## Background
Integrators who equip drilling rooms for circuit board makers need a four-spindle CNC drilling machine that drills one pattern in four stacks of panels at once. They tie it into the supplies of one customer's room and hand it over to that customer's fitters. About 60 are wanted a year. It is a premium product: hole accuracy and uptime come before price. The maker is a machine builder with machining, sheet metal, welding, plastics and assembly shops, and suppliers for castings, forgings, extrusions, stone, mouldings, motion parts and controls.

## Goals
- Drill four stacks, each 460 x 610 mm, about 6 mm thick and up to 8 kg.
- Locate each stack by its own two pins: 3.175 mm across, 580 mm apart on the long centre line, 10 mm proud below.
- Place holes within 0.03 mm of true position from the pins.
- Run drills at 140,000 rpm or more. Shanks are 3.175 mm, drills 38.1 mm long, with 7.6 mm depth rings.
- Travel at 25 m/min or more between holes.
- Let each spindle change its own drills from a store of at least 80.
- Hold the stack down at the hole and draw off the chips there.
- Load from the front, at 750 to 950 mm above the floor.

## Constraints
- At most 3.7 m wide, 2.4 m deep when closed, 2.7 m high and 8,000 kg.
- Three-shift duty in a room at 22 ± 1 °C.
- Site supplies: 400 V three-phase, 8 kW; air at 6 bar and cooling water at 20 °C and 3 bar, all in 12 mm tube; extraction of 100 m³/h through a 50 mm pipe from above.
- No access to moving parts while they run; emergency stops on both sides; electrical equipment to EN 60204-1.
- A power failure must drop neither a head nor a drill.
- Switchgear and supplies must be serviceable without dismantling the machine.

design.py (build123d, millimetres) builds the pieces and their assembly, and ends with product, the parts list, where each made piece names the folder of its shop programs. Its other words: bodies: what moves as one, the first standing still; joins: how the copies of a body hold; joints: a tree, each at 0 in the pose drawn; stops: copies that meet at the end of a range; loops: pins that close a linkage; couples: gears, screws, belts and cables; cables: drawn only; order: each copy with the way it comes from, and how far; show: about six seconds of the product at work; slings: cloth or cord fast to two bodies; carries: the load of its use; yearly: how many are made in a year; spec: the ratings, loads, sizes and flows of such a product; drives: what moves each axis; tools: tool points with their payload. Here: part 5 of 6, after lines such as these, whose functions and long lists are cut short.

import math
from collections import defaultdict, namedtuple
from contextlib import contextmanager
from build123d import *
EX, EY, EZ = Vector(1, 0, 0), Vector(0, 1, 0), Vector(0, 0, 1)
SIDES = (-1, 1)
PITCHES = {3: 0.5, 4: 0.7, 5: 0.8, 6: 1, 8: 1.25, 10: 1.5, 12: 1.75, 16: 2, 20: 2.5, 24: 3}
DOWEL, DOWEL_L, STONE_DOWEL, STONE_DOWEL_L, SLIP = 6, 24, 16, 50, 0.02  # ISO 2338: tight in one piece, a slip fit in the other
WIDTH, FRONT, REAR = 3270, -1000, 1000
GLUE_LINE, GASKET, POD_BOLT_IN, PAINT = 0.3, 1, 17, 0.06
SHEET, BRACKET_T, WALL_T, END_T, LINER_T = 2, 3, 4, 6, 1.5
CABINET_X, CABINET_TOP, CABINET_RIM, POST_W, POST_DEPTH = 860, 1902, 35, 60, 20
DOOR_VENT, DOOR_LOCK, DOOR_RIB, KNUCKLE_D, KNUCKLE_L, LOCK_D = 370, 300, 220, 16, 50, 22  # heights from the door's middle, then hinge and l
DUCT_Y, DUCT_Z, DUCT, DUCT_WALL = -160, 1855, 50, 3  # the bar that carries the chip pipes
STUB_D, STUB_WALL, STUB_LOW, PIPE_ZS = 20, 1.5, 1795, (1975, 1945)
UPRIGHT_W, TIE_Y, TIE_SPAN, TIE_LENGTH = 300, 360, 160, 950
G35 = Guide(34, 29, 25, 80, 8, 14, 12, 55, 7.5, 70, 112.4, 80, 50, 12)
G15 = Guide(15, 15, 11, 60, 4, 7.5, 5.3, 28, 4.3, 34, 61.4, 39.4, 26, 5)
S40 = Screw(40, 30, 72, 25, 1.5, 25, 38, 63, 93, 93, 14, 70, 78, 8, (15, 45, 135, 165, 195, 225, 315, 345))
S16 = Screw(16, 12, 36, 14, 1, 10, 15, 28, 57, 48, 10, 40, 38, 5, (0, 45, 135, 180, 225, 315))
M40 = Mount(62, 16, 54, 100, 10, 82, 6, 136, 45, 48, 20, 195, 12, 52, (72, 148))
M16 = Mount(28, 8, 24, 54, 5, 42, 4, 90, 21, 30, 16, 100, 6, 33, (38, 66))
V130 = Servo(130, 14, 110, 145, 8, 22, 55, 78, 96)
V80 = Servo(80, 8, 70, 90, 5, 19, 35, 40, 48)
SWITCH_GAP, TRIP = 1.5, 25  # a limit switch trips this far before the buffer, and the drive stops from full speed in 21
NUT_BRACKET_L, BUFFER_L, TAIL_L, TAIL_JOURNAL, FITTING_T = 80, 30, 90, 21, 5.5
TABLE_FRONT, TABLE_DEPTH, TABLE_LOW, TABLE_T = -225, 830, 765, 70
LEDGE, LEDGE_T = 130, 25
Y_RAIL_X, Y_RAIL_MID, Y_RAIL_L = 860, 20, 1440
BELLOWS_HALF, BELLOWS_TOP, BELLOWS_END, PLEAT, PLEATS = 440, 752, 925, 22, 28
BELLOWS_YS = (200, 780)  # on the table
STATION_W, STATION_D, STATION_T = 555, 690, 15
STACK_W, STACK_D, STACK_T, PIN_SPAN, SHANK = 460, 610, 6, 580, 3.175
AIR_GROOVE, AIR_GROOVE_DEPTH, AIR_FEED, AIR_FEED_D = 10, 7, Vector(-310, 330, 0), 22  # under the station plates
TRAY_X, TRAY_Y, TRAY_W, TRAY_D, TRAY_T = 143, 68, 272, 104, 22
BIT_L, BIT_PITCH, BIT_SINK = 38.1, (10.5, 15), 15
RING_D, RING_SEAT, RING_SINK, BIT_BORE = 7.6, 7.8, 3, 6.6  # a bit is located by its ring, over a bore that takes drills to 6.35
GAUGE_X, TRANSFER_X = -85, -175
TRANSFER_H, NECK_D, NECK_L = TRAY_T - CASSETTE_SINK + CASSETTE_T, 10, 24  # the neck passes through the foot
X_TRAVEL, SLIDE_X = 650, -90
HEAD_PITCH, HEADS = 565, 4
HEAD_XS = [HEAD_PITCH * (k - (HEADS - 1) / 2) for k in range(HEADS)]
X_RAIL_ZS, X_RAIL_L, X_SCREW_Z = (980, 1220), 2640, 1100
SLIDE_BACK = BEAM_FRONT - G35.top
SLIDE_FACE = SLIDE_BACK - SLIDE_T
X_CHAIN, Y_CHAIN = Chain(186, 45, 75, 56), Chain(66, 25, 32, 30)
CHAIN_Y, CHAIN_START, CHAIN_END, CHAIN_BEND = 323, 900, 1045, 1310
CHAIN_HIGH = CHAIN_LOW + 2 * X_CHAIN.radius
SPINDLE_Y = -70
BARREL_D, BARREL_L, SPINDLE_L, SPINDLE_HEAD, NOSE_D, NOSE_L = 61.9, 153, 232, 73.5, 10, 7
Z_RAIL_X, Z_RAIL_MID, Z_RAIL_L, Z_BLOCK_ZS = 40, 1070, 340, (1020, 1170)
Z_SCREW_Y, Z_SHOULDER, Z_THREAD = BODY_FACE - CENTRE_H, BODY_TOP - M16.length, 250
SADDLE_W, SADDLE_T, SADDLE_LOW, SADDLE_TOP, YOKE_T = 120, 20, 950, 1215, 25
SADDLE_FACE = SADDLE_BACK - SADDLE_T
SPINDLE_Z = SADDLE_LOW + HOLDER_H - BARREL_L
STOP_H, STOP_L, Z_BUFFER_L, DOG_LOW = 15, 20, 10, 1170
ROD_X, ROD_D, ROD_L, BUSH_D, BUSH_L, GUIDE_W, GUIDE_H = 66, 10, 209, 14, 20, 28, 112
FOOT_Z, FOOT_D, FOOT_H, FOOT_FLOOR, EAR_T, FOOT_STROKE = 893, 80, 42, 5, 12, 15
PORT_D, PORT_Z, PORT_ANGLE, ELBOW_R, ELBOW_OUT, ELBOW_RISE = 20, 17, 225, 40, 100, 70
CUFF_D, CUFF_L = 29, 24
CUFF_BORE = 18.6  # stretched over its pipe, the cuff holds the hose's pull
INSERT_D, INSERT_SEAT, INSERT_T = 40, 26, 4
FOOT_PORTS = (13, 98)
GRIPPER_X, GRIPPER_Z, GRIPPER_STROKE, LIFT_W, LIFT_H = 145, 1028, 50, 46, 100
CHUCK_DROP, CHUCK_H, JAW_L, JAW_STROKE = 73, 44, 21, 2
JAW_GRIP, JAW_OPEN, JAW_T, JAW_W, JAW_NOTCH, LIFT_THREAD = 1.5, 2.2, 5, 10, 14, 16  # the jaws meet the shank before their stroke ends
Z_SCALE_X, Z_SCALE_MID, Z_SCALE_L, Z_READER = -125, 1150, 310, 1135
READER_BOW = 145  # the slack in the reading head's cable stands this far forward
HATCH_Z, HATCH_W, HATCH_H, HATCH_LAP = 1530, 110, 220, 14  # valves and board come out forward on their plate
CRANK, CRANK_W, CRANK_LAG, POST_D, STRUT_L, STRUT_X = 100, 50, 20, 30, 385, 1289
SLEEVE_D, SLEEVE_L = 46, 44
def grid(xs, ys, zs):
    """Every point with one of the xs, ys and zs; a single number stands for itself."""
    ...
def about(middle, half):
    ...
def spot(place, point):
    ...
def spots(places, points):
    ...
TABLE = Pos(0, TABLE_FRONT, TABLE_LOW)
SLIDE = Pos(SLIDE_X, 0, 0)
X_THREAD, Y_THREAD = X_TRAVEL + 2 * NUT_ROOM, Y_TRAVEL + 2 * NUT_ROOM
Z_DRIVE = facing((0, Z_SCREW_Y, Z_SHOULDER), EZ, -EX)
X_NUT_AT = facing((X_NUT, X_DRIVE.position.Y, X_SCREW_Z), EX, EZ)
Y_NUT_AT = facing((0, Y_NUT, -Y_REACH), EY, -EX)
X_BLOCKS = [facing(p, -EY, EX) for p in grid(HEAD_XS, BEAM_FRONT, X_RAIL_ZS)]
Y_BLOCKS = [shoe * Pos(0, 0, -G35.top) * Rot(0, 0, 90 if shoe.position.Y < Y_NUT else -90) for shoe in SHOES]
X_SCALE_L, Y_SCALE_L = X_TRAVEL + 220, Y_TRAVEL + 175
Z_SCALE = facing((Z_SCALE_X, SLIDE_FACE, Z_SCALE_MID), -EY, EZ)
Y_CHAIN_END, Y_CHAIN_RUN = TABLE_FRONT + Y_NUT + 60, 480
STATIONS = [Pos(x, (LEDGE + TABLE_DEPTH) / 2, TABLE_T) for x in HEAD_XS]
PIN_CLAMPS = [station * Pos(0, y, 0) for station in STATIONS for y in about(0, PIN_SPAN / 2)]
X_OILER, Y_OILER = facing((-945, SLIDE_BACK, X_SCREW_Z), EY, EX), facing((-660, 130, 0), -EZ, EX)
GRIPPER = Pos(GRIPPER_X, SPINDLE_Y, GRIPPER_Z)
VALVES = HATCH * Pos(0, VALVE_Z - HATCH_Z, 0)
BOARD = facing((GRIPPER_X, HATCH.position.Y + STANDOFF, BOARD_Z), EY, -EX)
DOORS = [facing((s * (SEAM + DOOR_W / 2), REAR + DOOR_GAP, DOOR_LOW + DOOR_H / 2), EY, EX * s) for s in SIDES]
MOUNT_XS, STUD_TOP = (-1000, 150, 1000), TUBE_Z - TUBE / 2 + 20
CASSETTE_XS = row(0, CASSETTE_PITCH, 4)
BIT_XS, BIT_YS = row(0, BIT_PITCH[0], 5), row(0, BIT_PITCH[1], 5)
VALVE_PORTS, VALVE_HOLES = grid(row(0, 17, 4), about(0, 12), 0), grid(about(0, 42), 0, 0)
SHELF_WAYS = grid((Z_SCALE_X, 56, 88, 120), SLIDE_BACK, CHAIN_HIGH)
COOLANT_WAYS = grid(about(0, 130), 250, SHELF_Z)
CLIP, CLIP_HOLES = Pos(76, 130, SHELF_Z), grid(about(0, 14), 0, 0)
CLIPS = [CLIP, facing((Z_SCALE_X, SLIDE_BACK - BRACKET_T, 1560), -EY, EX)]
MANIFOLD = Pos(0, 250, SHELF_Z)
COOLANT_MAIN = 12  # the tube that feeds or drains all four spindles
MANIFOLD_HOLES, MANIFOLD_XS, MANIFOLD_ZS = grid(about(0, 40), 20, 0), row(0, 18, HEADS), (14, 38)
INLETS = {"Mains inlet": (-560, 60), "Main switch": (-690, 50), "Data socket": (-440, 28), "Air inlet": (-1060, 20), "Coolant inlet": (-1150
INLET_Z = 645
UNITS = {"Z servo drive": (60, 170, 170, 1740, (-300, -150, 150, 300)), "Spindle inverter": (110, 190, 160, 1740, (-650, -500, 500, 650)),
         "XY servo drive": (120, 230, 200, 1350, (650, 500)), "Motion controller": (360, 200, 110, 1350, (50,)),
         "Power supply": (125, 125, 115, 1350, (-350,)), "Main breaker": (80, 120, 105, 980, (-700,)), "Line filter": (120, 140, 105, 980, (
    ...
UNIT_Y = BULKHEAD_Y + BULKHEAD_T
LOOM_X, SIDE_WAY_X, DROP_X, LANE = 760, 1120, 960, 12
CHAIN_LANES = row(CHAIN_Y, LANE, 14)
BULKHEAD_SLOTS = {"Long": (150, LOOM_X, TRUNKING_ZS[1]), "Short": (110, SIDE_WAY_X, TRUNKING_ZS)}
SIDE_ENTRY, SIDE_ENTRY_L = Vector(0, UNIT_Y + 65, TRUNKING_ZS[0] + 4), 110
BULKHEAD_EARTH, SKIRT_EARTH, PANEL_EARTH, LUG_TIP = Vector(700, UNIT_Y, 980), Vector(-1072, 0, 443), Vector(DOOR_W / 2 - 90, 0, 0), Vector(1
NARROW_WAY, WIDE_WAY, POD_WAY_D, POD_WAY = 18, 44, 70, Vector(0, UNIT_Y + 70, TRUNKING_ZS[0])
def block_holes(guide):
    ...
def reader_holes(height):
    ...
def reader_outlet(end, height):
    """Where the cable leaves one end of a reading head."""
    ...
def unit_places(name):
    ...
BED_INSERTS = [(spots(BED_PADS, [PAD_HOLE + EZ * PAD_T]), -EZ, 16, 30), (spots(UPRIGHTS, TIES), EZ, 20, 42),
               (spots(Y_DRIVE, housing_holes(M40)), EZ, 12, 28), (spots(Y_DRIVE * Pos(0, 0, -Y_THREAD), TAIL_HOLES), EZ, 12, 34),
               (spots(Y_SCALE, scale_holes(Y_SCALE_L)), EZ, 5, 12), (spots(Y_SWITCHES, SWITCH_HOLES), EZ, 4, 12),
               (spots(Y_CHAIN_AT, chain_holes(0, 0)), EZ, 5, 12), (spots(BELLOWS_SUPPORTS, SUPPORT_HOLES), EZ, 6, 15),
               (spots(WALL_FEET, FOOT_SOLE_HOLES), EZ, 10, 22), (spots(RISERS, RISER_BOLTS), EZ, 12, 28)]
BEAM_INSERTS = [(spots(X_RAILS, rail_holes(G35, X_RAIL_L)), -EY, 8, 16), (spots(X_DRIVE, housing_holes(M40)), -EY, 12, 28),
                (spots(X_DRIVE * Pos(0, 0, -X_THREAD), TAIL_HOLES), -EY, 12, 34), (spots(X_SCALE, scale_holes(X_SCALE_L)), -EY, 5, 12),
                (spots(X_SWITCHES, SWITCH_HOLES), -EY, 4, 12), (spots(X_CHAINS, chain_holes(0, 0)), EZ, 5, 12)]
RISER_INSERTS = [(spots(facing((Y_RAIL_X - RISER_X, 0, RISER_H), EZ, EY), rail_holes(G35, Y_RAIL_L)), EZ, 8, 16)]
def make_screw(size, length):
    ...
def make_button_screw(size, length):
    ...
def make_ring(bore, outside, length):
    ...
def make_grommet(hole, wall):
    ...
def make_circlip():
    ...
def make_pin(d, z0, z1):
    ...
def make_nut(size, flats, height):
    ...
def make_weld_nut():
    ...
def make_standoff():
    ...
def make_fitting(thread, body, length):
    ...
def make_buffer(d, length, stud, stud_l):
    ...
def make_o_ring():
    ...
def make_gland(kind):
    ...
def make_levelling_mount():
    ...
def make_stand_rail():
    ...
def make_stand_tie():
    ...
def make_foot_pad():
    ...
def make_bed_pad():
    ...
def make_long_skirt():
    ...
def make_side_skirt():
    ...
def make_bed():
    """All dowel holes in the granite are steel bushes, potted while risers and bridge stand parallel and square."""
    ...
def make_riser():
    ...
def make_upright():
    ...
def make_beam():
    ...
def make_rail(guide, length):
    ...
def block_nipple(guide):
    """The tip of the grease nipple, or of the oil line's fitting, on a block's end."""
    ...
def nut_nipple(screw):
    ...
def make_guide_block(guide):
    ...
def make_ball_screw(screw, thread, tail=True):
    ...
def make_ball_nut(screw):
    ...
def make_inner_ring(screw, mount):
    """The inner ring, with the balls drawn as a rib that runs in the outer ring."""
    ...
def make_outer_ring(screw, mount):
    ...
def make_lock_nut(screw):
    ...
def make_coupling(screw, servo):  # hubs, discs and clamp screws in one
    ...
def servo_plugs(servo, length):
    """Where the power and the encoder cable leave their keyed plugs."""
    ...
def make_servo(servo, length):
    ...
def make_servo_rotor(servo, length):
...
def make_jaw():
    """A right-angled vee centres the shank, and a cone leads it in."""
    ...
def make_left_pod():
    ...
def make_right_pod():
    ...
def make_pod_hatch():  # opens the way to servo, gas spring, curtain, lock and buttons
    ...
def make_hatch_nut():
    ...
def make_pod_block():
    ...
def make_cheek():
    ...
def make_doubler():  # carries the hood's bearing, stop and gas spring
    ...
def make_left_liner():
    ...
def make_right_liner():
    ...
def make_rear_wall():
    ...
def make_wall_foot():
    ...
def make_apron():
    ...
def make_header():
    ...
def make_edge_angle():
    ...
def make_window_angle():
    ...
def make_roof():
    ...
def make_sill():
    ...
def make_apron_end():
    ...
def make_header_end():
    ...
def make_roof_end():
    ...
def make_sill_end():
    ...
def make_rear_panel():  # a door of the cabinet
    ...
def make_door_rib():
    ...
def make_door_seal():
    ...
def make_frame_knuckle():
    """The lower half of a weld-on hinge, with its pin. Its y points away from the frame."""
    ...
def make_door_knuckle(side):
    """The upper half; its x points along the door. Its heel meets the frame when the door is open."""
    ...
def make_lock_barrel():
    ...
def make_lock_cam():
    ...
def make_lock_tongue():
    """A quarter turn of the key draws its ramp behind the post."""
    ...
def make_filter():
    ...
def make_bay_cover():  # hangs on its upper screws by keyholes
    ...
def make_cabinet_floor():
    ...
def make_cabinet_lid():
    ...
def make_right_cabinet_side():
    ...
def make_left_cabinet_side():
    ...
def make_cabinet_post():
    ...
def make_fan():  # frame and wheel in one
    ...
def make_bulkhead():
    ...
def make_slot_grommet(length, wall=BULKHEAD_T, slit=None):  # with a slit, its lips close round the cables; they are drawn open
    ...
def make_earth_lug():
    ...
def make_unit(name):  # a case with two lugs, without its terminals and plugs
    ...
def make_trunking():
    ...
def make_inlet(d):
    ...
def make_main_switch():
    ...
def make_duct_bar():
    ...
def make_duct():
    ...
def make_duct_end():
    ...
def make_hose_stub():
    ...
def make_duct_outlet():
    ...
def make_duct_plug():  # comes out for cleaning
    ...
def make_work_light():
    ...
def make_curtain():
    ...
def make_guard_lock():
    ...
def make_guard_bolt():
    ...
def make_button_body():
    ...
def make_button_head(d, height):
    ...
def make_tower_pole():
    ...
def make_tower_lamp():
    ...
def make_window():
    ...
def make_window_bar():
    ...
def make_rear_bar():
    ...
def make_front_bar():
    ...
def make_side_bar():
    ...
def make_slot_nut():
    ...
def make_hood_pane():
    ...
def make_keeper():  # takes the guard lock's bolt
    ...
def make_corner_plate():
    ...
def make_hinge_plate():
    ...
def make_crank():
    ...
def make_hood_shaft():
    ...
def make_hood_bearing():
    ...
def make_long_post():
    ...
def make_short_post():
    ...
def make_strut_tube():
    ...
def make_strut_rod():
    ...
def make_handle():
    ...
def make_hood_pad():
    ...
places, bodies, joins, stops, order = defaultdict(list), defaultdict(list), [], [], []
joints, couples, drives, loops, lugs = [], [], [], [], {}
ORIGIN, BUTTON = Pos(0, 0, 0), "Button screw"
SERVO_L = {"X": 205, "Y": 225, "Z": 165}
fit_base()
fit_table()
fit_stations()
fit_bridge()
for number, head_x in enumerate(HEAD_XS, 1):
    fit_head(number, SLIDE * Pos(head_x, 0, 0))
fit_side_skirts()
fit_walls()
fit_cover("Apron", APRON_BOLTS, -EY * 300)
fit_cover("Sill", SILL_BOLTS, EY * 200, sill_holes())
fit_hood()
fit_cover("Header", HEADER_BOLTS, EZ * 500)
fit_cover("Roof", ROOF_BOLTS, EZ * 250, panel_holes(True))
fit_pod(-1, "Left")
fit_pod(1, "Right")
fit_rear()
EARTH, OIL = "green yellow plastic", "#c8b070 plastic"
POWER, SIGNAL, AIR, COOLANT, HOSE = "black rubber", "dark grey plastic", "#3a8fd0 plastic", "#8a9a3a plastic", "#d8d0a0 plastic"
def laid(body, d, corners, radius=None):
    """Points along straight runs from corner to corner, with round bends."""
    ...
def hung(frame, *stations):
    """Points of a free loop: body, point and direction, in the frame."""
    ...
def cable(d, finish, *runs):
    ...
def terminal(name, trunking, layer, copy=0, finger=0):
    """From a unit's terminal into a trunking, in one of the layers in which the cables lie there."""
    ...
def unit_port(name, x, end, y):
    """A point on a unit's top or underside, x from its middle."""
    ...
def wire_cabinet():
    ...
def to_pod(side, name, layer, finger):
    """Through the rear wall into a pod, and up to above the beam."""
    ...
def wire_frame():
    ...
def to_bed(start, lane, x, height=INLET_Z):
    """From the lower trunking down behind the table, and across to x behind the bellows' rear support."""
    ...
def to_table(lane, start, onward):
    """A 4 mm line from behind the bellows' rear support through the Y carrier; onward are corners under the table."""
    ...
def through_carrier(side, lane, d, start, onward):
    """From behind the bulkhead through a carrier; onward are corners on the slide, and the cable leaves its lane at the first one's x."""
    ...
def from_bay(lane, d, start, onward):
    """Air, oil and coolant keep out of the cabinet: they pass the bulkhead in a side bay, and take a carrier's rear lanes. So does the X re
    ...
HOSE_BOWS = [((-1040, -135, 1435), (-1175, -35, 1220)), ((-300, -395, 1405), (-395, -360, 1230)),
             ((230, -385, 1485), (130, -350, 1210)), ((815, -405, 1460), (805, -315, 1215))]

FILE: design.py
def wire_head(n, x):
    side, head, saddle = (1 if x > 0 else -1), SLIDE * Pos(x, 0, 0), f"saddle {n}"
    high, down = CHAIN_HIGH, (0, 0, -1)
    lanes = [k + 5 * (abs(x) < HEAD_PITCH) for k in range(5)][::-side]
    nose = Pos(0, SPINDLE_Y, SPINDLE_Z)
    power, encoder = spots(Pos(x, 0, 0) * Z_DRIVE * Pos(0, 0, M16.length) * Rot(0, 0, 180), servo_plugs(V80, SERVO_L["Z"]))
    scale_x, spindle_x, encoder_x, power_x = (x + way.X for way in SHELF_WAYS)
    held = spot(CLIPS[1], (0, -15, MANIFOLD_ZS[1]))
    reader = spot(Z_SCALE * Pos(Z_READER - Z_SCALE_MID, 0, 0), reader_outlet(1, SLIDE_FACE - SADDLE_FACE))
    cable(4, SIGNAL, *through_carrier(side, lanes[0], 4, terminal("Z servo drive", 1, 7, n - 1), grid(scale_x, held.Y, (high, held.Z))),
          hung(head, ("slide", (held + reader) / 2 - EY * READER_BOW, down), (saddle, reader, down)))
    board, valves = (Pos(x, 0, 0) * BOARD).position, (Pos(x, 0, 0) * VALVES).position
    cable(5, SIGNAL, *through_carrier(side, lanes[1], 5, terminal("Motion controller", 1, n, 0, 3 * side), [(board.X - 25, board.Y + 40, high), (board.X - 25, board.Y + 40, board.Z + 22), board + Vector(-25, 7, 22)]))
    cable(5, SIGNAL, hung(SLIDE, ("slide", board + Vector(0, 7, -22), down), ("slide", valves + Vector(-30, 10, 30), down)))
    cable(8, POWER, *through_carrier(side, lanes[2], 8, terminal("Spindle inverter", 1, 1, n - 1), [(spindle_x, -62, high), (spindle_x, -62, 1500)]),
          hung(head, ("slide", (28, -112, 1360), (-0.4, -0.1, -1)), (saddle, spot(nose, (-16, -12, SPINDLE_L + 14)), down)))
    cable(6, SIGNAL, *through_carrier(side, lanes[3], 6, terminal("Z servo drive", 1, 0, n - 1), [(encoder_x, encoder.Y, high), (encoder_x, encoder.Y, encoder.Z), encoder]))
    cable(9, POWER, *through_carrier(side, lanes[4], 9, terminal("Z servo drive", 1, 1, n - 1), [(power_x, power.Y, high), (power_x, power.Y, power.Z), power]))
    for s, place in zip(SIDES, reed_places()):
        start, way = spot(GRIPPER * place, (0, 5, 8)), GRIPPER_X + 2 * s
        end = spot(BOARD, (-24 - 6 * s, -22, 8))
        cable(3, SIGNAL, laid("slide", 3, spots(head, [start, (way, 30, start.Z), (way, 30, HATCH_Z), (way, end.Y, HATCH_Z), end])))
    for k, port in enumerate(spindle_ports()[:2]):
        start, y, drop = spot(MANIFOLD, (MANIFOLD_XS[n - 1], -32, MANIFOLD_ZS[k])), 182 - 12 * (abs(x) < HEAD_PITCH), x + CLIP.position.X
        cable(8, COOLANT, laid("slide", 8, spots(SLIDE, [start, (start.X, y, start.Z), (drop, y, start.Z), (drop, -80 - 12 * k, start.Z), (drop, -80 - 12 * k, 1520)])),
              hung(head, ("slide", (8 + 10 * k, -135, 1310), (-0.35, 0, -1)), (saddle, spot(nose, port), down)))
    outlets = [("slide", spot(VALVES, p + EZ * 20), (0, -1, 0)) for p in VALVE_PORTS]
    cable(6, AIR, hung(head, outlets[1], ("slide", (100, -95, 1420), (-0.4, -0.5, -1)), (saddle, (20, -140, 1230), (-0.3, 0, -1)), (saddle, spot(nose, spindle_ports()[2]), down)))
    cable(4, AIR, hung(head, outlets[0], ("slide", (70, -70, 1415), (-1, -0.4, -0.5)), (saddle, (20, -84, 1280), down), (saddle, spot(nose, (16, -12, SPINDLE_L + 14)), down)))
    for s in SIDES:
        for outlet, port, bow in zip((outlets[6], outlets[3]), FOOT_PORTS, (-165, -150)):
            z = SADDLE_TOP + port
            cable(4, AIR, hung(head, outlet, ("slide", (110, bow + 50, 1440), (-0.7, -0.6, -0.6)), (saddle, (40 * s, bow, z + 22 + 15 * s), (s - 0.8, 0, -0.4)), (saddle, (s * ROD_X, SPINDLE_Y - 24, z), (0, 1, 0))))
    for outlet, port, via in zip((outlets[2], outlets[4], outlets[7]), lift_ports(), ((135, 10), (135, 0), (200, -10))):
        end = spot(GRIPPER, port)
        cable(4, AIR, hung(head, outlet, ("slide", (*via, 1330), down), ("slide", (end.X + 30, end.Y + 35, end.Z + 60), (0.2, -0.4, -1)), ("slide", end, (-1, 0, 0))))
    end = spot(GRIPPER, (32, 0, -CHUCK_DROP - 14))
    cable(4, AIR, hung(head, outlets[5], ("slide", (142, 5, 1330), down), ("slide", (230, -20, 1040), (0.2, -0.2, -1)), (f"gripper {n}", end, (-1, 0, 0))))
    stub, elbow = Vector(x, DUCT_Y, STUB_LOW), spot(head, port_way() * ELBOW_OUT + Vector(0, SPINDLE_Y, FOOT_Z + PORT_Z + ELBOW_RISE))
    upper, lower = (Vector(p) for p in HOSE_BOWS[n - 1])
    cable(25, HOSE, hung(ORIGIN, ("frame", stub, down), ("slide", upper, lower - stub), (saddle, lower, elbow - upper), (f"foot {n}", elbow, down)))


def wire_earth():
    def wire(name, corners):
        cable(5, EARTH, laid("frame", 5, corners + [ends[name]]))

    ends = {name: spot(place, LUG_TIP) for name, place in lugs.items()}
    width, _, _, z, (x,) = UNITS["Mains terminals"]
    wire("Bulkhead", [(x + width / 2, UNIT_Y + 55, z), (ends["Bulkhead"].X, UNIT_Y + 55, z)])
    run = to_bed(terminal("Mains terminals", 0, 13), 9, 0)[:-2]
    wire("Stand", run + grid(run[-1][0], 945, (INLET_Z, ends["Stand"].Z)))
    for side in SIDES:
        for layer, name in enumerate(("Sill", "Header", "Roof", "Apron"), 9):
            (run, x), end = to_pod(side, "Mains terminals", layer, side), ends[name, side]
            _, y, z = run[-2]
            between = {"Sill": [(end.Y, z)], "Apron": [(y, 1860), (-300, 1860), (-300, 700), (end.Y, 700)]}.get(name, [(y, end.Z)])
            wire((name, side), run[:-1] + [(x, *corner) for corner in between + [(end.Y, end.Z)]])


def wire_doors():
    """Each lead hangs free beside the hinges for 400 mm, and twists as the door swings."""
    for side, name, door in zip(SIDES, ("left door", "right door"), DOORS):
        start, x, end = terminal("Mains terminals", 0, 13, 0, side), side * (CABINET_X - 30), spot(lugs[name], LUG_TIP)
        cable(5, EARTH, laid("frame", 5, start + [(x, *start[1][1:]), (x, 900, start[1][2]), (x, 900, 910), (x, 970, 910), (x, 970, 930)]),
              laid(name, 5, [(end.X, 970, end.Z - 30), (end.X, 970, end.Z), end]))
        start, x, end = terminal("Control terminals", 0, 6, 0, side), side * (CABINET_X - 20), door.position + Vector(0, -28, 60 - DOOR_VENT)
        cable(4, SIGNAL, laid("frame", 4, start + [(x, *start[1][1:]), (x, 900, start[1][2]), (x, 900, 1540), (x, end.Y, 1540), (x, end.Y, 1520)]),
              laid(name, 4, [(x, end.Y, end.Z + 50), (x, end.Y, end.Z + 30), end + EZ * 30, end]))


def pipe_coolant():
    for side, name, z in zip(SIDES, ("Coolant inlet", "Coolant outlet"), MANIFOLD_ZS):
        way, end = COOLANT_WAYS[side > 0], spot(MANIFOLD, (side * 72, 0, z))
        riser = grid(way.X + side * 8, way.Y, (CHAIN_HIGH - 45, end.Z))  # off the grommet's middle, as it bends in it
        cable(COOLANT_MAIN, COOLANT, *from_bay(13, COOLANT_MAIN, grid(INLETS[name][0], (REAR - 20, 860), INLET_Z), [*riser, end]))

def pipe_air():
    unit, x, y = "Air service unit", INLETS["Air inlet"][0], UNIT_Y + 70
    cable(12, AIR, laid("frame", 12, [(x, REAR - 20, INLET_Z), (x, 860, INLET_Z), (x, 860, 1260), (x, UNIT_Y + UNITS[unit][2], 1260)]))
    cable(12, AIR, laid("frame", 12, [unit_port(unit, -60, 1, y), unit_port("Dump valve", -5, -1, y)]))
    for k, source in enumerate((unit_port("Dump valve", 25, -1, y), unit_port(unit, -45, 1, y))):  # working air and bearing air, from head to head
        lane = 10 + k
        ports = spots([Pos(x, 0, 0) * VALVES for x in HEAD_XS], grid(about(0, 9.5), 45, -26 - 12 * k))
        overs, lanes = [(p.X, p.Y, CHAIN_HIGH) for p in ports], [(p.X, CHAIN_LANES[lane], CHAIN_HIGH) for p in ports]
        cable(10, AIR, *from_bay(lane, 10, [source], [overs[0], ports[0]]))
        for a in range(1, len(ports) - 1, 2):
            cable(10, AIR, laid("slide", 10, spots(SLIDE, [ports[a], overs[a], lanes[a], lanes[a + 1], overs[a + 1], ports[a + 1]])))
    y = UNIT_Y + 20
    cable(6, AIR, laid("frame", 6, [unit_port(unit, 60, 1, y), unit_port("Clamp valve", -10, -1, y)]))
    for k, side in enumerate(SIDES):  # the front and the rear pin clamps; the T-piece where a row's tube forks is not drawn
        source, way, z = unit_port("Clamp valve", 8 + 8 * k, -1, y + 25), -356 + 6 * k, INLET_Z + 19
        start = [source, source - EZ * 50, (source.X, 800, source.Z - 50), (source.X, 800, z), (source.X, 960, z), (way, 960, z)]
        tees = spots([TABLE * clamp for clamp in PIN_CLAMPS[k::2]], [clamp_tee(s) for s in SIDES])
        feed = spot(TABLE, AIR_FEED + Vector(2.2, -5) * side)
        cable(4, AIR, *to_table(k, start, [(feed.X, feed.Y, TABLE_LOW - 30), (feed.X, feed.Y, tees[2].Z), (feed.X, tees[2].Y, tees[2].Z), tees[2]]))
        for ends in zip(tees[1::2], tees[2::2]):
            cable(4, AIR, laid("table", 4, ends))


def pipe_oil():
    pump = spots(unit_places("Oil pump"), grid(about(0, -30), -20, UNITS["Oil pump"][2]))
    inlet, *outlets = spots(X_OILER, oiler_ports(len(X_BLOCKS) + 1))
    start = [pump[0], (pump[0].X, 790, pump[0].Z), (-SIDE_WAY_X - 15, 790, pump[0].Z)]
    cable(4, OIL, *from_bay(12, 4, start, [(inlet.X + 15, inlet.Y, CHAIN_HIGH), inlet + EX * 15, inlet]))
    nipple = spot(X_NUT_AT, nut_nipple(S40) - EZ * (NUT_BRACKET_L / 2))
    cable(4, OIL, laid("slide", 4, spots(SLIDE, [outlets[HEADS], (nipple.X, inlet.Y, nipple.Z), nipple])))
    for side, ports, blocks in ((-1, outlets[::-1], X_BLOCKS[::2]), (1, outlets, X_BLOCKS[1::2])):
        for k, (port, nipple) in enumerate(zip(ports, spots(blocks, [block_nipple(G35)]))):
            x, y, z = port.X + 30 + 6 * k, SLIDE_BACK + 4 + 5 * k, X_SCREW_Z + side * (M40.width / 2 + 8)
            cable(4, OIL, laid("slide", 4, spots(SLIDE, [port, (x, port.Y, port.Z), (x, y, z), (nipple.X + 30, y, z), nipple + EX * 30, nipple])))
    inlet, *outlets = spots(TABLE * Y_OILER, oiler_ports(len(Y_BLOCKS) + 1))
    x, z = pump[1].X, INLET_Z + 19
    start = [pump[1], (x, 790, pump[1].Z), (x, 790, z), (x, 966, z), (-344, 966, z)]
    cable(4, OIL, *to_table(2, start, [(inlet.X + 15, 85, TABLE_LOW - 18), inlet + EX * 15, inlet]))
    nipples = spots([TABLE * b for b in Y_BLOCKS], [block_nipple(G35)]) + [spot(TABLE * Y_NUT_AT, nut_nipple(S40) - EZ * (NUT_BRACKET_L / 2))]
    for k, (port, nipple) in enumerate(zip(outlets, nipples)):
        x, y, side = port.X + 21 + 6 * k, 175 + 6 * k, math.copysign(1, nipple.X)
        to_block = [(nipple.X - side * 100, y, port.Z), (nipple.X - side * 40, y, nipple.Z), (nipple.X, y, nipple.Z)]
        last = to_block if k < len(Y_BLOCKS) else grid(0, (y, nipple.Y), port.Z)
        cable(4, OIL, laid("table", 4, [port, (x, port.Y, port.Z), (x, y, port.Z), *last, nipple]))


wire_cabinet()
wire_frame()
wire_earth()
wire_doors()
pipe_coolant()
pipe_air()
pipe_oil()
for number, head_x in enumerate(HEAD_XS, 1):
    wire_head(number, head_x)


def placed(name, piece):
    return [place * piece for place in places[name]]


if __name__ == "__main__":
    assembly = Compound(children=[
        *placed("Stand rail", make_stand_rail()),  # Stand rail
        *placed("Stand tie", make_stand_tie()),  # Stand tie
        *placed("Foot pad", make_foot_pad()),  # Foot pad
        *placed("Bed pad", make_bed_pad()),  # Bed pad
        *placed("Long skirt", make_long_skirt()),  # Long skirt
        *placed("Side skirt", make_side_skirt()),  # Side skirt
        *placed("Levelling mount", make_levelling_mount()),  # Levelling mount
        *placed("Bed", make_bed()),  # Bed
        *placed("Riser", make_riser()),  # Riser
        *placed("Upright", make_upright()),  # Upright
        *placed("Beam", make_beam()),  # Beam
        *placed("X rail", make_rail(G35, X_RAIL_L)),  # X rail
        *placed("X block", make_guide_block(G35)),  # X block
        *placed("Y rail", make_rail(G35, Y_RAIL_L)),  # Y rail
        *placed("Y block", make_guide_block(G35)),  # Y block
        *placed("Z rail", make_rail(G15, Z_RAIL_L)),  # Z rail
        *placed("Z block", make_guide_block(G15)),  # Z block
        *placed("X ball screw", make_ball_screw(S40, X_THREAD)),  # X ball screw
        *placed("X ball nut", make_ball_nut(S40)),  # X ball nut
        *placed("X servo", make_servo(V130, SERVO_L["X"])),  # X servo
        *placed("X servo rotor", make_servo_rotor(V130, SERVO_L["X"])),  # X servo rotor
        *placed("X scale", make_scale(X_SCALE_L)),  # X scale
        *placed("X reader", make_reader(G35.top)),  # X reader
        *placed("Y ball screw", make_ball_screw(S40, Y_THREAD)),  # Y ball screw
        *placed("Y ball nut", make_ball_nut(S40)),  # Y ball nut
        *placed("Y servo", make_servo(V130, SERVO_L["Y"])),  # Y servo
        *placed("Y servo rotor", make_servo_rotor(V130, SERVO_L["Y"])),  # Y servo rotor
        *placed("Y scale", make_scale(Y_SCALE_L)),  # Y scale
        *placed("Y reader", make_reader(G35.top)),  # Y reader
        *placed("Z ball screw", make_ball_screw(S16, Z_THREAD, tail=False)),  # Z ball screw
        *placed("Z ball nut", make_ball_nut(S16)),  # Z ball nut
        *placed("Z servo", make_servo(V80, SERVO_L["Z"])),  # Z servo
        *placed("Z servo rotor", make_servo_rotor(V80, SERVO_L["Z"])),  # Z servo rotor
        *placed("Z scale", make_scale(Z_SCALE_L)),  # Z scale
        *placed("Z reader", make_reader(SLIDE_FACE - SADDLE_FACE)),  # Z reader
        *placed("7206 inner ring", make_inner_ring(S40, M40)),  # 7206 inner ring
        *placed("7206 outer ring", make_outer_ring(S40, M40)),  # 7206 outer ring
        *placed("6206 inner ring", make_inner_ring(S40, M40)),  # 6206 inner ring
        *placed("6206 outer ring", make_outer_ring(S40, M40)),  # 6206 outer ring
        *placed("7001 inner ring", make_inner_ring(S16, M16)),  # 7001 inner ring
        *placed("7001 outer ring", make_outer_ring(S16, M16)),  # 7001 outer ring
        *placed("XY lock nut", make_lock_nut(S40)),  # XY lock nut
        *placed("XY coupling", make_coupling(S40, V130)),  # XY coupling
        *placed("Z lock nut", make_lock_nut(S16)),  # Z lock nut
        *placed("Z coupling", make_coupling(S16, V80)),  # Z coupling
        *placed("Circlip", make_circlip()),  # Circlip
        *placed("XY buffer", make_buffer(30, BUFFER_L, 8, 16)),  # XY buffer
        *placed("Z buffer", make_buffer(12, Z_BUFFER_L, 4, 10)),  # Z buffer
        *placed("XY housing", make_drive_housing()),  # XY housing
        *placed("Z housing", make_z_housing()),  # Z housing
        *placed("XY bearing cap", make_bearing_cap()),  # XY bearing cap
        *placed("Z bearing cap", make_z_bearing_cap()),  # Z bearing cap
        *placed("XY spacer", make_spacer()),  # XY spacer
        *placed("Z spacer", make_z_spacer()),  # Z spacer
        *placed("Tail block", make_tail_block()),  # Tail block
        *placed("X nut bracket", make_x_nut_bracket()),  # X nut bracket
        *placed("Y nut bracket", make_y_nut_bracket()),  # Y nut bracket
        *placed("Fitting plate", make_fitting_plate()),  # Fitting plate
        *placed("X oil distributor", make_oiler(len(X_BLOCKS) + 1)),  # X oil distributor
        *placed("Y oil distributor", make_oiler(len(Y_BLOCKS) + 1)),  # Y oil distributor
        *placed("Shoe", make_shoe()),  # Shoe
        *placed("Z body", make_z_body()),  # Z body
        *placed("Z stop", make_z_stop()),  # Z stop
        *placed("Saddle", make_saddle()),  # Saddle
        *placed("Yoke", make_yoke()),  # Yoke
        *placed("Gripper bracket", make_gripper_bracket()),  # Gripper bracket
        *placed("Table", make_table()),  # Table
        *placed("Cross-slide", make_slide()),  # Cross-slide
        *placed("Shelf", make_shelf()),  # Shelf
        *placed("Shelf rib", make_shelf_rib()),  # Shelf rib
        *placed("Valve plate", make_valve_plate()),  # Valve plate
        *placed("Tube holder", make_tube_holder()),  # Tube holder
        *placed("Cassette tray", make_tray()),  # Cassette tray
        *placed("Limit switch", make_switch(G35.top - SWITCH_GAP)),  # Limit switch
        *placed("Hood switch", make_switch(12)),  # Hood switch
        *placed("Guard lock", make_guard_lock()),  # Guard lock
        *placed("Guard bolt", make_guard_bolt()),  # Guard bolt
        *placed("Y cable carrier", make_carrier(Y_CHAIN, Y_CHAIN_RUN, Y_CHAIN_END)),  # Y cable carrier
        *placed("Y carrier end", make_carrier_end(Y_CHAIN)),  # Y carrier end
        *placed("Left cable carrier", make_carrier(X_CHAIN, CHAIN_BEND - CHAIN_START - SLIDE_X / 2, CHAIN_END - CHAIN_START - SLIDE_X)),  # Left cable carrier
        *placed("Left carrier end", make_carrier_end(X_CHAIN)),  # Left carrier end
        *placed("Right cable carrier", make_carrier(X_CHAIN, CHAIN_BEND - CHAIN_START + SLIDE_X / 2, CHAIN_END - CHAIN_START + SLIDE_X)),  # Right cable carrier
        *placed("Right carrier end", make_carrier_end(X_CHAIN)),  # Right carrier end
        *placed("Reader hanger", make_reader_hanger()),  # Reader hanger
        *placed("Carrier hanger", make_carrier_hanger()),  # Carrier hanger
        *placed("Bellows frame", make_bellows_frame()),  # Bellows frame
        *placed("Front support", make_front_support()),  # Front support
        *placed("Rear support", make_rear_support()),  # Rear support
        *placed("Reader link", make_reader_link()),  # Reader link
        *placed("Front bellows", make_bellows(BELLOWS_END + TABLE_FRONT + BELLOWS_YS[0])),  # Front bellows
        *placed("Rear bellows", make_bellows(BELLOWS_END - TABLE_FRONT - BELLOWS_YS[1])),  # Rear bellows
        *placed("Bellows runner", make_runner()),  # Bellows runner
        *placed("Station plate", make_station_plate()),  # Station plate
        *placed("Pin bush", make_pin_bush()),  # Pin bush
        *placed("Slot bush", make_slot_bush()),  # Slot bush
        *placed("Clamp cylinder", make_clamp_cylinder()),  # Clamp cylinder
        *placed("Board stack", make_stack()),  # Board stack
        *placed("White cassette", make_cassette()),  # White cassette
        *placed("Red cassette", make_cassette()),  # Red cassette
        *placed("Violet cassette", make_cassette()),  # Violet cassette
        *placed("Green cassette", make_cassette()),  # Green cassette
        *placed("Drill bit", make_bit()),  # Drill bit
        *placed("Transfer holder", make_transfer_holder()),  # Transfer holder
        *placed("Tool gauge", make_gauge()),  # Tool gauge
        *placed("Gauge amplifier", make_gauge_amplifier()),  # Gauge amplifier
        *placed("Coolant manifold", make_manifold()),  # Coolant manifold
        *placed("Coolant fitting", make_fitting(6, 13, 16)),  # Coolant fitting
        *placed("Main fitting", make_fitting(12, 21, 22)),  # Main fitting
        *placed("Valve block", make_valve_block()),  # Valve block
        *placed("Valve board", make_valve_board()),  # Valve board
        *placed("Standoff", make_standoff()),  # Standoff
        *placed("Dowel", make_pin(DOWEL, 0, DOWEL_L)),  # Dowel
        *placed("Granite dowel", make_pin(STONE_DOWEL, 0, STONE_DOWEL_L)),  # Granite dowel
        *placed("Spindle holder", make_spindle_holder()),  # Spindle holder
        *placed("Spindle cap", make_spindle_cap()),  # Spindle cap
        *placed("Spindle", make_spindle()),  # Spindle
        *placed("Spindle shaft", make_spindle_shaft()),  # Spindle shaft
        *placed("Collet", make_collet()),  # Collet
        *placed("Rod guide", make_rod_guide()),  # Rod guide
        *placed("Rod bush", make_ring(ROD_D + 0.04, BUSH_D + 0.04, BUSH_L)),  # Rod bush
        *placed("Foot rod", make_foot_rod()),  # Foot rod
        *placed("Floating joint", make_swivel()),  # Floating joint
        *placed("Foot cylinder", make_foot_cylinder()),  # Foot cylinder
        *placed("Foot piston", make_foot_piston()),  # Foot piston
        *placed("Pressure foot", make_pressure_foot()),  # Pressure foot
        *placed("Foot insert", make_foot_insert()),  # Foot insert
        *placed("Insert O-ring", make_o_ring()),  # Insert O-ring
        *placed("Vacuum elbow", make_elbow()),  # Vacuum elbow
        *placed("Hose cuff", make_ring(CUFF_BORE, CUFF_D, CUFF_L)),  # Hose cuff
        *placed("Lift cylinder", make_lift_cylinder()),  # Lift cylinder
        *placed("Lift rod", make_lift_rod()),  # Lift rod
        *placed("Cylinder switch", make_reed_switch()),  # Cylinder switch
        *placed("Jam nut", make_nut(8, 13, 4)),  # Jam nut
        *placed("Stop nut", make_stop_nut()),  # Stop nut
        *placed("Tool gripper", make_chuck()),  # Tool gripper
        *placed("Gripper jaw", make_jaw()),  # Gripper jaw
        *placed("Left pod", make_left_pod()),  # Left pod
        *placed("Right pod", make_right_pod()),  # Right pod
        *placed("Pod block", make_pod_block()),  # Pod block
        *placed("Pod hatch", make_pod_hatch()),  # Pod hatch
        *placed("Hatch nut", make_hatch_nut()),  # Hatch nut
        *placed("Left liner", make_left_liner()),  # Left liner
        *placed("Right liner", make_right_liner()),  # Right liner
        *placed("Apron", make_apron()),  # Apron
        *placed("Header", make_header()),  # Header
        *placed("Roof", make_roof()),  # Roof
        *placed("Sill", make_sill()),  # Sill
        *placed("Rear panel", make_rear_panel()),  # Rear panel
        *placed("Door rib", make_door_rib()),  # Door rib
        *placed("Door seal", make_door_seal()),  # Door seal
        *placed("Left frame knuckle", make_frame_knuckle()),  # Left frame knuckle
        *placed("Left door knuckle", make_door_knuckle(-1)),  # Left door knuckle
        *placed("Right frame knuckle", make_frame_knuckle()),  # Right frame knuckle
        *placed("Right door knuckle", make_door_knuckle(1)),  # Right door knuckle
        *placed("Lock barrel", make_lock_barrel()),  # Lock barrel
        *placed("Lock cam", make_lock_cam()),  # Lock cam
        *placed("Lock tongue", make_lock_tongue()),  # Lock tongue
        *placed("Air filter", make_filter()),  # Air filter
        *placed("Filter nut", make_nut(4, 7, 3.2)),  # Filter nut
        *placed("Bay cover", make_bay_cover()),  # Bay cover
        *placed("Cheek", make_cheek()),  # Cheek
        *placed("Doubler", make_doubler()),  # Doubler
        *placed("Rear wall", make_rear_wall()),  # Rear wall
        *placed("Wall foot", make_wall_foot()),  # Wall foot
        *placed("Edge angle", make_edge_angle()),  # Edge angle
        *placed("Window angle", make_window_angle()),  # Window angle
        *placed("Apron end", make_apron_end()),  # Apron end
        *placed("Header end", make_header_end()),  # Header end
        *placed("Roof end", make_roof_end()),  # Roof end
        *placed("Sill end", make_sill_end()),  # Sill end
        *placed("Bulkhead", make_bulkhead()),  # Bulkhead
        *placed("Cabinet floor", make_cabinet_floor()),  # Cabinet floor
        *placed("Cabinet lid", make_cabinet_lid()),  # Cabinet lid
        *placed("Cabinet post", make_cabinet_post()),  # Cabinet post
        *placed("Left cabinet side", make_left_cabinet_side()),  # Left cabinet side
        *placed("Right cabinet side", make_right_cabinet_side()),  # Right cabinet side
        *placed("Side entry", make_slot_grommet(SIDE_ENTRY_L, SHEET, (92, 28))),  # Side entry
        *placed("Mains gland", make_gland("Mains")),  # Mains gland
        *placed("Mains gland nut", make_nut(25, 32, 6)),  # Mains gland nut
        *placed("Data gland", make_gland("Data")),  # Data gland
        *placed("Data gland nut", make_nut(12, 17, 5)),  # Data gland nut
        *placed("Duct end", make_duct_end()),  # Duct end
        *placed("Hose stub", make_hose_stub()),  # Hose stub
        *placed("Duct outlet", make_duct_outlet()),  # Duct outlet
        *placed("Vacuum duct", make_duct()),  # Vacuum duct
        *placed("Duct bar", make_duct_bar()),  # Duct bar
        *placed("Duct plug", make_duct_plug()),  # Duct plug
        *placed("Fan", make_fan()),  # Fan
        *placed("Z servo drive", make_unit("Z servo drive")),  # Z servo drive
        *placed("Spindle inverter", make_unit("Spindle inverter")),  # Spindle inverter
        *placed("XY servo drive", make_unit("XY servo drive")),  # XY servo drive
        *placed("Motion controller", make_unit("Motion controller")),  # Motion controller
        *placed("Power supply", make_unit("Power supply")),  # Power supply
        *placed("Main breaker", make_unit("Main breaker")),  # Main breaker
        *placed("Line filter", make_unit("Line filter")),  # Line filter
        *placed("Contactor", make_unit("Contactor")),  # Contactor
        *placed("Safety relay", make_unit("Safety relay")),  # Safety relay
        *placed("Mains terminals", make_unit("Mains terminals")),  # Mains terminals
        *placed("Control terminals", make_unit("Control terminals")),  # Control terminals
        *placed("Air service unit", make_unit("Air service unit")),  # Air service unit
        *placed("Dump valve", make_unit("Dump valve")),  # Dump valve
        *placed("Clamp valve", make_unit("Clamp valve")),  # Clamp valve
        *placed("Oil pump", make_unit("Oil pump")),  # Oil pump
        *placed("Trunking", make_trunking()),  # Trunking
        *placed("Mains inlet", make_inlet(INLETS["Mains inlet"][1])),  # Mains inlet
        *placed("Data socket", make_inlet(INLETS["Data socket"][1])),  # Data socket
        *placed("Air inlet", make_inlet(INLETS["Air inlet"][1])),  # Air inlet
        *placed("Coolant inlet", make_inlet(INLETS["Coolant inlet"][1])),  # Coolant inlet
        *placed("Coolant outlet", make_inlet(INLETS["Coolant outlet"][1])),  # Coolant outlet
        *placed("Work light", make_work_light()),  # Work light
        *placed("Light curtain", make_curtain()),  # Light curtain
        *placed("Emergency stop body", make_button_body()),  # Emergency stop body
        *placed("Emergency stop head", make_button_head(40, 24)),  # Emergency stop head
        *placed("Stop button body", make_button_body()),  # Stop button body
        *placed("Stop button head", make_button_head(28, 9)),  # Stop button head
        *placed("Start button body", make_button_body()),  # Start button body
        *placed("Start button head", make_button_head(28, 9)),  # Start button head
        *placed("Panel nut", make_nut(22, 30, 6)),  # Panel nut
        *placed("Tower pole", make_tower_pole()),  # Tower pole
        *placed("Green lamp", make_tower_lamp()),  # Green lamp
        *placed("Amber lamp", make_tower_lamp()),  # Amber lamp
        *placed("Red lamp", make_tower_lamp()),  # Red lamp
        *placed("Window", make_window()),  # Window
        *placed("Hood pane", make_hood_pane()),  # Hood pane
        *placed("Window bar", make_window_bar()),  # Window bar
        *placed("Rear bar", make_rear_bar()),  # Rear bar
        *placed("Front bar", make_front_bar()),  # Front bar
        *placed("Side bar", make_side_bar()),  # Side bar
        *placed("Slot nut", make_slot_nut()),  # Slot nut
        *placed("Corner plate", make_corner_plate()),  # Corner plate
        *placed("Hinge plate", make_hinge_plate()),  # Hinge plate
        *placed("Keeper", make_keeper()),  # Keeper
        *placed("Crank", make_crank()),  # Crank
        *placed("Hood shaft", make_hood_shaft()),  # Hood shaft
        *placed("Long post", make_long_post()),  # Long post
        *placed("Stop sleeve", make_ring(POST_D - 0.4, SLEEVE_D, SLEEVE_L)),  # Stop sleeve
        *placed("Short post", make_short_post()),  # Short post
        *placed("Hood bearing", make_hood_bearing()),  # Hood bearing
        *placed("Hood pad", make_hood_pad()),  # Hood pad
        *placed("Gas spring tube", make_strut_tube()),  # Gas spring tube
        *placed("Gas spring rod", make_strut_rod()),  # Gas spring rod
        *placed("Handle", make_handle()),  # Handle
        *placed("Tie rod", make_pin(20, -TIE_LENGTH, 0)),  # Tie rod
        *placed("Tie washer", make_ring(21, 37, 3)),  # Tie washer
        *placed("Tie nut", make_nut(20, 30, 18)),  # Tie nut
        *placed("Washer", make_ring(8.4, 16, 1.6)),  # Washer
        *placed("Narrow grommet", make_grommet(NARROW_WAY, BRACKET_T)),  # Narrow grommet
        *placed("Wide grommet", make_grommet(WIDE_WAY, BRACKET_T)),  # Wide grommet
        *placed("Wall grommet", make_grommet(POD_WAY_D, WALL_T)),  # Wall grommet
        *placed("Panel gasket", make_ring(22, 40, GASKET + 0.15)),  # Panel gasket
        *placed("Weld nut", make_weld_nut()),  # Weld nut
        *placed("Mount nut", make_nut(24, 36, 21.5)),  # Mount nut
        *placed("Earth nut", make_nut(6, 10, 5.2)),  # Earth nut
        *placed("Earth lug", make_earth_lug()),  # Earth lug
        *placed("Main switch", make_main_switch()),  # Main switch
        *placed("Long slot grommet", make_slot_grommet(BULKHEAD_SLOTS["Long"][0], slit=(125, 12))),  # Long slot grommet
        *placed("Short slot grommet", make_slot_grommet(BULKHEAD_SLOTS["Short"][0])),  # Short slot grommet
        *placed("Large washer", make_ring(9, 28, 3)),  # Large washer
        *placed("Pane washer", make_ring(5.3, 15, 1.2)),  # Pane washer
        *placed("Button screw M4x16", make_button_screw(4, 16)),  # Button screw M4x16
        *placed("Button screw M5x8", make_button_screw(5, 8)),  # Button screw M5x8
        *placed("Button screw M5x10", make_button_screw(5, 10)),  # Button screw M5x10
        *placed("Button screw M5x12", make_button_screw(5, 12)),  # Button screw M5x12
        *placed("Button screw M5x14", make_button_screw(5, 14)),  # Button screw M5x14
        *placed("Button screw M5x16", make_button_screw(5, 16)),  # Button screw M5x16
        *placed("Button screw M6x10", make_button_screw(6, 10)),  # Button screw M6x10
        *placed("Button screw M6x12", make_button_screw(6, 12)),  # Button screw M6x12
        *placed("Button screw M6x16", make_button_screw(6, 16)),  # Button screw M6x16
        *placed("Button screw M8x12", make_button_screw(8, 12)),  # Button screw M8x12
        *placed("Button screw M8x50", make_button_screw(8, 50)),  # Button screw M8x50
        *placed("Screw M3x6", make_screw(3, 6)),  # Screw M3x6
        *placed("Screw M4x10", make_screw(4, 10)),  # Screw M4x10
        *placed("Screw M4x12", make_screw(4, 12)),  # Screw M4x12
        *placed("Screw M4x16", make_screw(4, 16)),  # Screw M4x16
        *placed("Screw M4x20", make_screw(4, 20)),  # Screw M4x20
        *placed("Screw M5x16", make_screw(5, 16)),  # Screw M5x16
        *placed("Screw M5x20", make_screw(5, 20)),  # Screw M5x20
        *placed("Screw M5x25", make_screw(5, 25)),  # Screw M5x25
        *placed("Screw M5x30", make_screw(5, 30)),  # Screw M5x30
        *placed("Screw M5x50", make_screw(5, 50)),  # Screw M5x50
        *placed("Screw M6x8", make_screw(6, 8)),  # Screw M6x8
        *placed("Screw M6x20", make_screw(6, 20)),  # Screw M6x20
        *placed("Screw M6x25", make_screw(6, 25)),  # Screw M6x25
        *placed("Screw M6x30", make_screw(6, 30)),  # Screw M6x30
        *placed("Screw M6x45", make_screw(6, 45)),  # Screw M6x45
        *placed("Screw M6x50", make_screw(6, 50)),  # Screw M6x50
        *placed("Screw M6x60", make_screw(6, 60)),  # Screw M6x60
        *placed("Screw M6x65", make_screw(6, 65)),  # Screw M6x65
        *placed("Screw M6x70", make_screw(6, 70)),  # Screw M6x70
        *placed("Screw M8x20", make_screw(8, 20)),  # Screw M8x20
        *placed("Screw M8x25", make_screw(8, 25)),  # Screw M8x25
        *placed("Screw M8x30", make_screw(8, 30)),  # Screw M8x30
        *placed("Screw M8x35", make_screw(8, 35)),  # Screw M8x35
        *placed("Screw M8x70", make_screw(8, 70)),  # Screw M8x70
        *placed("Screw M8x120", make_screw(8, 120)),  # Screw M8x120
        *placed("Screw M10x25", make_screw(10, 25)),  # Screw M10x25
        *placed("Screw M10x35", make_screw(10, 35)),  # Screw M10x35
        *placed("Screw M10x60", make_screw(10, 60)),  # Screw M10x60
        *placed("Screw M10x65", make_screw(10, 65)),  # Screw M10x65
        *placed("Screw M12x50", make_screw(12, 50)),  # Screw M12x50
        *placed("Screw M12x80", make_screw(12, 80)),  # Screw M12x80
        *placed("Screw M16x40", make_screw(16, 40)),  # Screw M16x40
    ])


def made(folder, material, finish, **more):
    return {"folder": folder, "material": material, "finish": finish, **more}


def bought(name, finish, grams, threads=None, **more):
    return {"bought": name, "finish": finish, "grams": grams, **({"threads": threads} if threads else {}), **more}


def male(size, z0, z1, pitch=None):
    return [{"male": True, "d": size, "pitch": pitch or PITCHES[size], "from": [0, 0, z0], "to": [0, 0, z1]}]


def female(points, out, size, depth, pitch=None):
    return [{"male": False, "d": size, "pitch": pitch or PITCHES[size], "from": p, "to": p - out * depth} for p in points]


def inserts(table):
    return [thread for line in table for thread in female(*line)]


def all_heads(name, value):
    return {f"{name}{n}": value for n in range(1, HEADS + 1)}


def drill_hole(x, y, turns):
    """X and Y find the place, the feet land and clamp the stacks, the bits plunge, the heads rise."""
    land, plunge = FOOT_Z - INSERT_T - (TABLE_LOW + TABLE_T + STATION_T + STACK_T), 7
    moves = [{"x": x - SLIDE_X, "y": SPINDLE_Y - (TABLE * STATIONS[0]).position.Y - y}, all_heads("z", -land),
             all_heads("z", -land - plunge) | all_heads("foot ", plunge), all_heads("z", -land) | all_heads("foot ", 0), all_heads("z", 0)]
    return [{"move": move | all_heads("spindle ", 360 * (turns + k)), "seconds": seconds} for move, k, seconds in zip(moves, (4, 5, 6, 7, 8), (0.8, 0.2, 0.15, 0.1, 0.15))]

def put_bits_away():
    """The spindles set their bits in the transfer holders, and the grippers carry them to a free hole of a cassette."""
    ledge, down, up = SPINDLE_Y - TABLE_FRONT - TRAY_Y, all_heads("gripper ", -GRIPPER_STROKE), all_heads("gripper ", 0)
    moves = [({"x": TRANSFER_X - SLIDE_X, "y": ledge}, 0.8), (all_heads("z", TABLE_LOW + LEDGE_T + TRANSFER_H - RING_SINK - BIT_SINK - BIT_TIP), 0.25), (all_heads("z", 0), 0.2),
             ({"x": TRANSFER_X - GRIPPER_X - SLIDE_X}, 0.35), (down, 0.25), (all_heads("jaw ", -JAW_GRIP), 0.1), (up, 0.25),
             ({"x": TRAY_X + CASSETTE_XS[0] - GRIPPER_X - SLIDE_X, "y": ledge - BIT_YS[1]}, 0.5), (down, 0.25), (all_heads("jaw ", 0), 0.1), (up, 0.25)]
    return [{"move": move, "seconds": seconds} for move, seconds in moves]


ALUMINIUM, STEEL, SHEET_STEEL, C45, ACETAL, HARD = "aluminium 6061-T6", "mild steel S235", "steel DC01", "steel C45", "acetal (POM)", "bearing steel"
WHITE, DARK, BLACK, BLUE, PALE = "#dcdfd9 paint", "#25292c paint", "black paint", "#0f8fb8 anodised", "#d0d2d4 paint"
ANODISED, SLIDE_BLACK, GRANITE, DARK_GRANITE = "#141517 anodised", "#262c32 paint", "#505254 paint", "#17181a paint"
GROUND, BLACKENED = "ground steel", "blackened steel"
BIT_TIP = SPINDLE_Z - NOSE_L - BIT_SINK - 4

product = {
    "name": "Four-spindle CNC drilling machine for circuit boards",
    "yearly": 60,
    "pieces": {
        "Stand rail": made("stand_rail", STEEL, DARK),
        "Stand tie": made("stand_tie", STEEL, DARK),
        "Foot pad": made("foot_pad", STEEL, DARK),
        "Bed pad": made("bed_pad", STEEL, DARK),
        "Long skirt": made("long_skirt", SHEET_STEEL, DARK),
        "Side skirt": made("side_skirt", SHEET_STEEL, DARK),
        "Levelling mount": bought("machine levelling mount M24, 160 mm, 25 kN", "zinc steel", 3800, male(24, 70, STUD_TOP)),
        "Bed": bought("lapped granite machine bed, grade 00, with threaded inserts", GRANITE, 4030000, inserts(BED_INSERTS), material="granite"),
        "Riser": bought("lapped granite parallel, grade 00, with threaded inserts", GRANITE, 70500, inserts(RISER_INSERTS), material="granite"),
        "Upright": bought("lapped granite block, grade 00", DARK_GRANITE, 70000, material="granite"),
        "Beam": bought("lapped granite beam, grade 00, with threaded inserts", DARK_GRANITE, 1345000, inserts(BEAM_INSERTS), material="granite"),
        "X rail": bought("profile rail and carriage 35, standard, 2640 long, 49.5 kN", GROUND, 16600, material=HARD),
        "X block": bought("profile rail and carriage 35, standard, 2640 long, 49.5 kN", GROUND, 1450, female(block_holes(G35), EZ, G35.screw, G35.depth), material=HARD),
        "Y rail": bought("profile rail and carriage 35, standard, 1440 long, 49.5 kN", GROUND, 9070, material=HARD),
        "Y block": bought("profile rail and carriage 35, standard, 1440 long, 49.5 kN", GROUND, 1450, female(block_holes(G35), EZ, G35.screw, G35.depth), material=HARD),
        "Z rail": bought("profile rail and carriage 15, standard, 340 long, 11.4 kN", GROUND, 490, material=HARD),
        "Z block": bought("profile rail and carriage 15, standard, 340 long, 11.4 kN", GROUND, 180, female(block_holes(G15), EZ, G15.screw, G15.depth), material=HARD),
        "X ball screw": bought("ball screw and nut 40 x 10, ground C3, preloaded, thread 790 long", "bright steel", 8450, male(S40.journal, S40.journal_l - S40.thread_l, S40.journal_l, S40.fine), material=HARD),
        "X ball nut": bought("ball screw and nut 40 x 10, ground C3, preloaded, thread 790 long", "grey steel", 1470, material=HARD),
        "X servo": bought("AC servo motor 130 flange, 400 V, 2 kW, 6.4 N m, 3000 rpm, absolute encoder", BLACK, 6300),
        "X servo rotor": bought("AC servo motor 130 flange, 400 V, 2 kW, 6.4 N m, 3000 rpm, absolute encoder", "bright steel", 1900),
        "X scale": bought("sealed linear encoder, 1 micron, 5 V, for the X axis", ANODISED, 900),
        "X reader": bought("sealed linear encoder, 1 micron, 5 V, for the X axis", ANODISED, 120, female(reader_holes(G35.top), EZ, 5, 10)),
        "Y ball screw": bought("ball screw and nut 40 x 10, ground C3, preloaded, thread 965 long", "bright steel", 10170, male(S40.journal, S40.journal_l - S40.thread_l, S40.journal_l, S40.fine), material=HARD),
        "Y ball nut": bought("ball screw and nut 40 x 10, ground C3, preloaded, thread 965 long", "grey steel", 1470, material=HARD),
        "Y servo": bought("AC servo motor 130 flange, 400 V, 3.1 kW, 10 N m, 3000 rpm, absolute encoder", BLACK, 8300),
        "Y servo rotor": bought("AC servo motor 130 flange, 400 V, 3.1 kW, 10 N m, 3000 rpm, absolute encoder", "bright steel", 2400),
        "Y scale": bought("sealed linear encoder, 1 micron, 5 V, for the Y axis", ANODISED, 1100),
        "Y reader": bought("sealed linear encoder, 1 micron, 5 V, for the Y axis", ANODISED, 120, female(reader_holes(G35.top), EZ, 5, 10)),
        "Z ball screw": bought("ball screw and nut 16 x 10, ground C3, preloaded, thread 250 long", "bright steel", 430, male(S16.journal, S16.journal_l - S16.thread_l, S16.journal_l, S16.fine), material=HARD),
        "Z ball nut": bought("ball screw and nut 16 x 10, ground C3, preloaded, thread 250 long", "grey steel", 200, material=HARD),
        "Z servo": bought("AC servo motor 80 flange, 400 V, 750 W, 2.4 N m, 24 V brake, 3000 rpm, absolute encoder", PALE, 2500),
        "Z servo rotor": bought("AC servo motor 80 flange, 400 V, 750 W, 2.4 N m, 24 V brake, 3000 rpm, absolute encoder", "bright steel", 650),
        "Z scale": bought("sealed linear encoder, 1 micron, 5 V, for the Z axis", ANODISED, 330),
        "Z reader": bought("sealed linear encoder, 1 micron, 5 V, for the Z axis", ANODISED, 120, female(reader_holes(SLIDE_FACE - SADDLE_FACE), EZ, 5, 10)),
        "7206 inner ring": bought("angular contact ball bearing 7206, 30 x 62 x 16, sealed", GROUND, 100, material=HARD),
        "7206 outer ring": bought("angular contact ball bearing 7206, 30 x 62 x 16, sealed", GROUND, 100, material=HARD),
        "6206 inner ring": bought("deep groove ball bearing 6206-2RS, 30 x 62 x 16", GROUND, 100, material=HARD),
        "6206 outer ring": bought("deep groove ball bearing 6206-2RS, 30 x 62 x 16", GROUND, 100, material=HARD),
        "7001 inner ring": bought("angular contact ball bearing 7001, 12 x 28 x 8, sealed", GROUND, 11, material=HARD),
        "7001 outer ring": bought("angular contact ball bearing 7001, 12 x 28 x 8, sealed", GROUND, 11, material=HARD),
        "XY lock nut": bought("precision lock nut M30 x 1.5", BLACKENED, 120, female([Vector()], -EZ, S40.journal, S40.thread_l - 5, S40.fine)),
        "XY coupling": bought("disc coupling with clamp hubs, 25 x 22, 100 N m", "aluminium", 1100),
        "Z lock nut": bought("precision lock nut M12 x 1", BLACKENED, 25, female([Vector()], -EZ, S16.journal, S16.thread_l - 5, S16.fine)),
        "Z coupling": bought("disc coupling with clamp hubs, 10 x 19, 12 N m", "aluminium", 130),
        "Circlip": bought("external circlip DIN 471 30 x 1.5", BLACKENED, 3, material="spring steel", flexible=True),
        "XY buffer": bought("rubber buffer 30 x 30 with M8 stud", "black rubber", 40, male(8, -16, 0)),
        "Z buffer": bought("rubber buffer 12 x 10 with M4 stud", "black rubber", 3, male(4, -10, 0)),
        "XY housing": made("drive_housing", ALUMINIUM, ANODISED),
        "Z housing": made("z_housing", ALUMINIUM, ANODISED),
        "XY bearing cap": made("bearing_cap", C45, BLACKENED),
        "Z bearing cap": made("z_bearing_cap", C45, BLACKENED),
        "XY spacer": made("spacer", C45, BLACKENED),
        "Z spacer": made("z_spacer", C45, BLACKENED),
        "Tail block": made("tail_block", ALUMINIUM, ANODISED),
        "X nut bracket": made("x_nut_bracket", ALUMINIUM, ANODISED),
        "Y nut bracket": made("y_nut_bracket", ALUMINIUM, ANODISED),
        "Fitting plate": made("fitting_plate", STEEL, GROUND),
        "X oil distributor": bought("metering oil distributor, nine outlets for 4 mm tube", "aluminium", 190),
        "Y oil distributor": bought("metering oil distributor, five outlets for 4 mm tube", "aluminium", 170),
        "Shoe": made("shoe", ALUMINIUM, ANODISED),
        "Z body": made("z_body", ALUMINIUM, ANODISED),
        "Z stop": made("z_stop", ALUMINIUM, ANODISED),
        "Saddle": made("saddle", ALUMINIUM, ANODISED),
        "Yoke": made("yoke", ALUMINIUM, ANODISED),
        "Gripper bracket": made("gripper_bracket", ALUMINIUM, ANODISED),
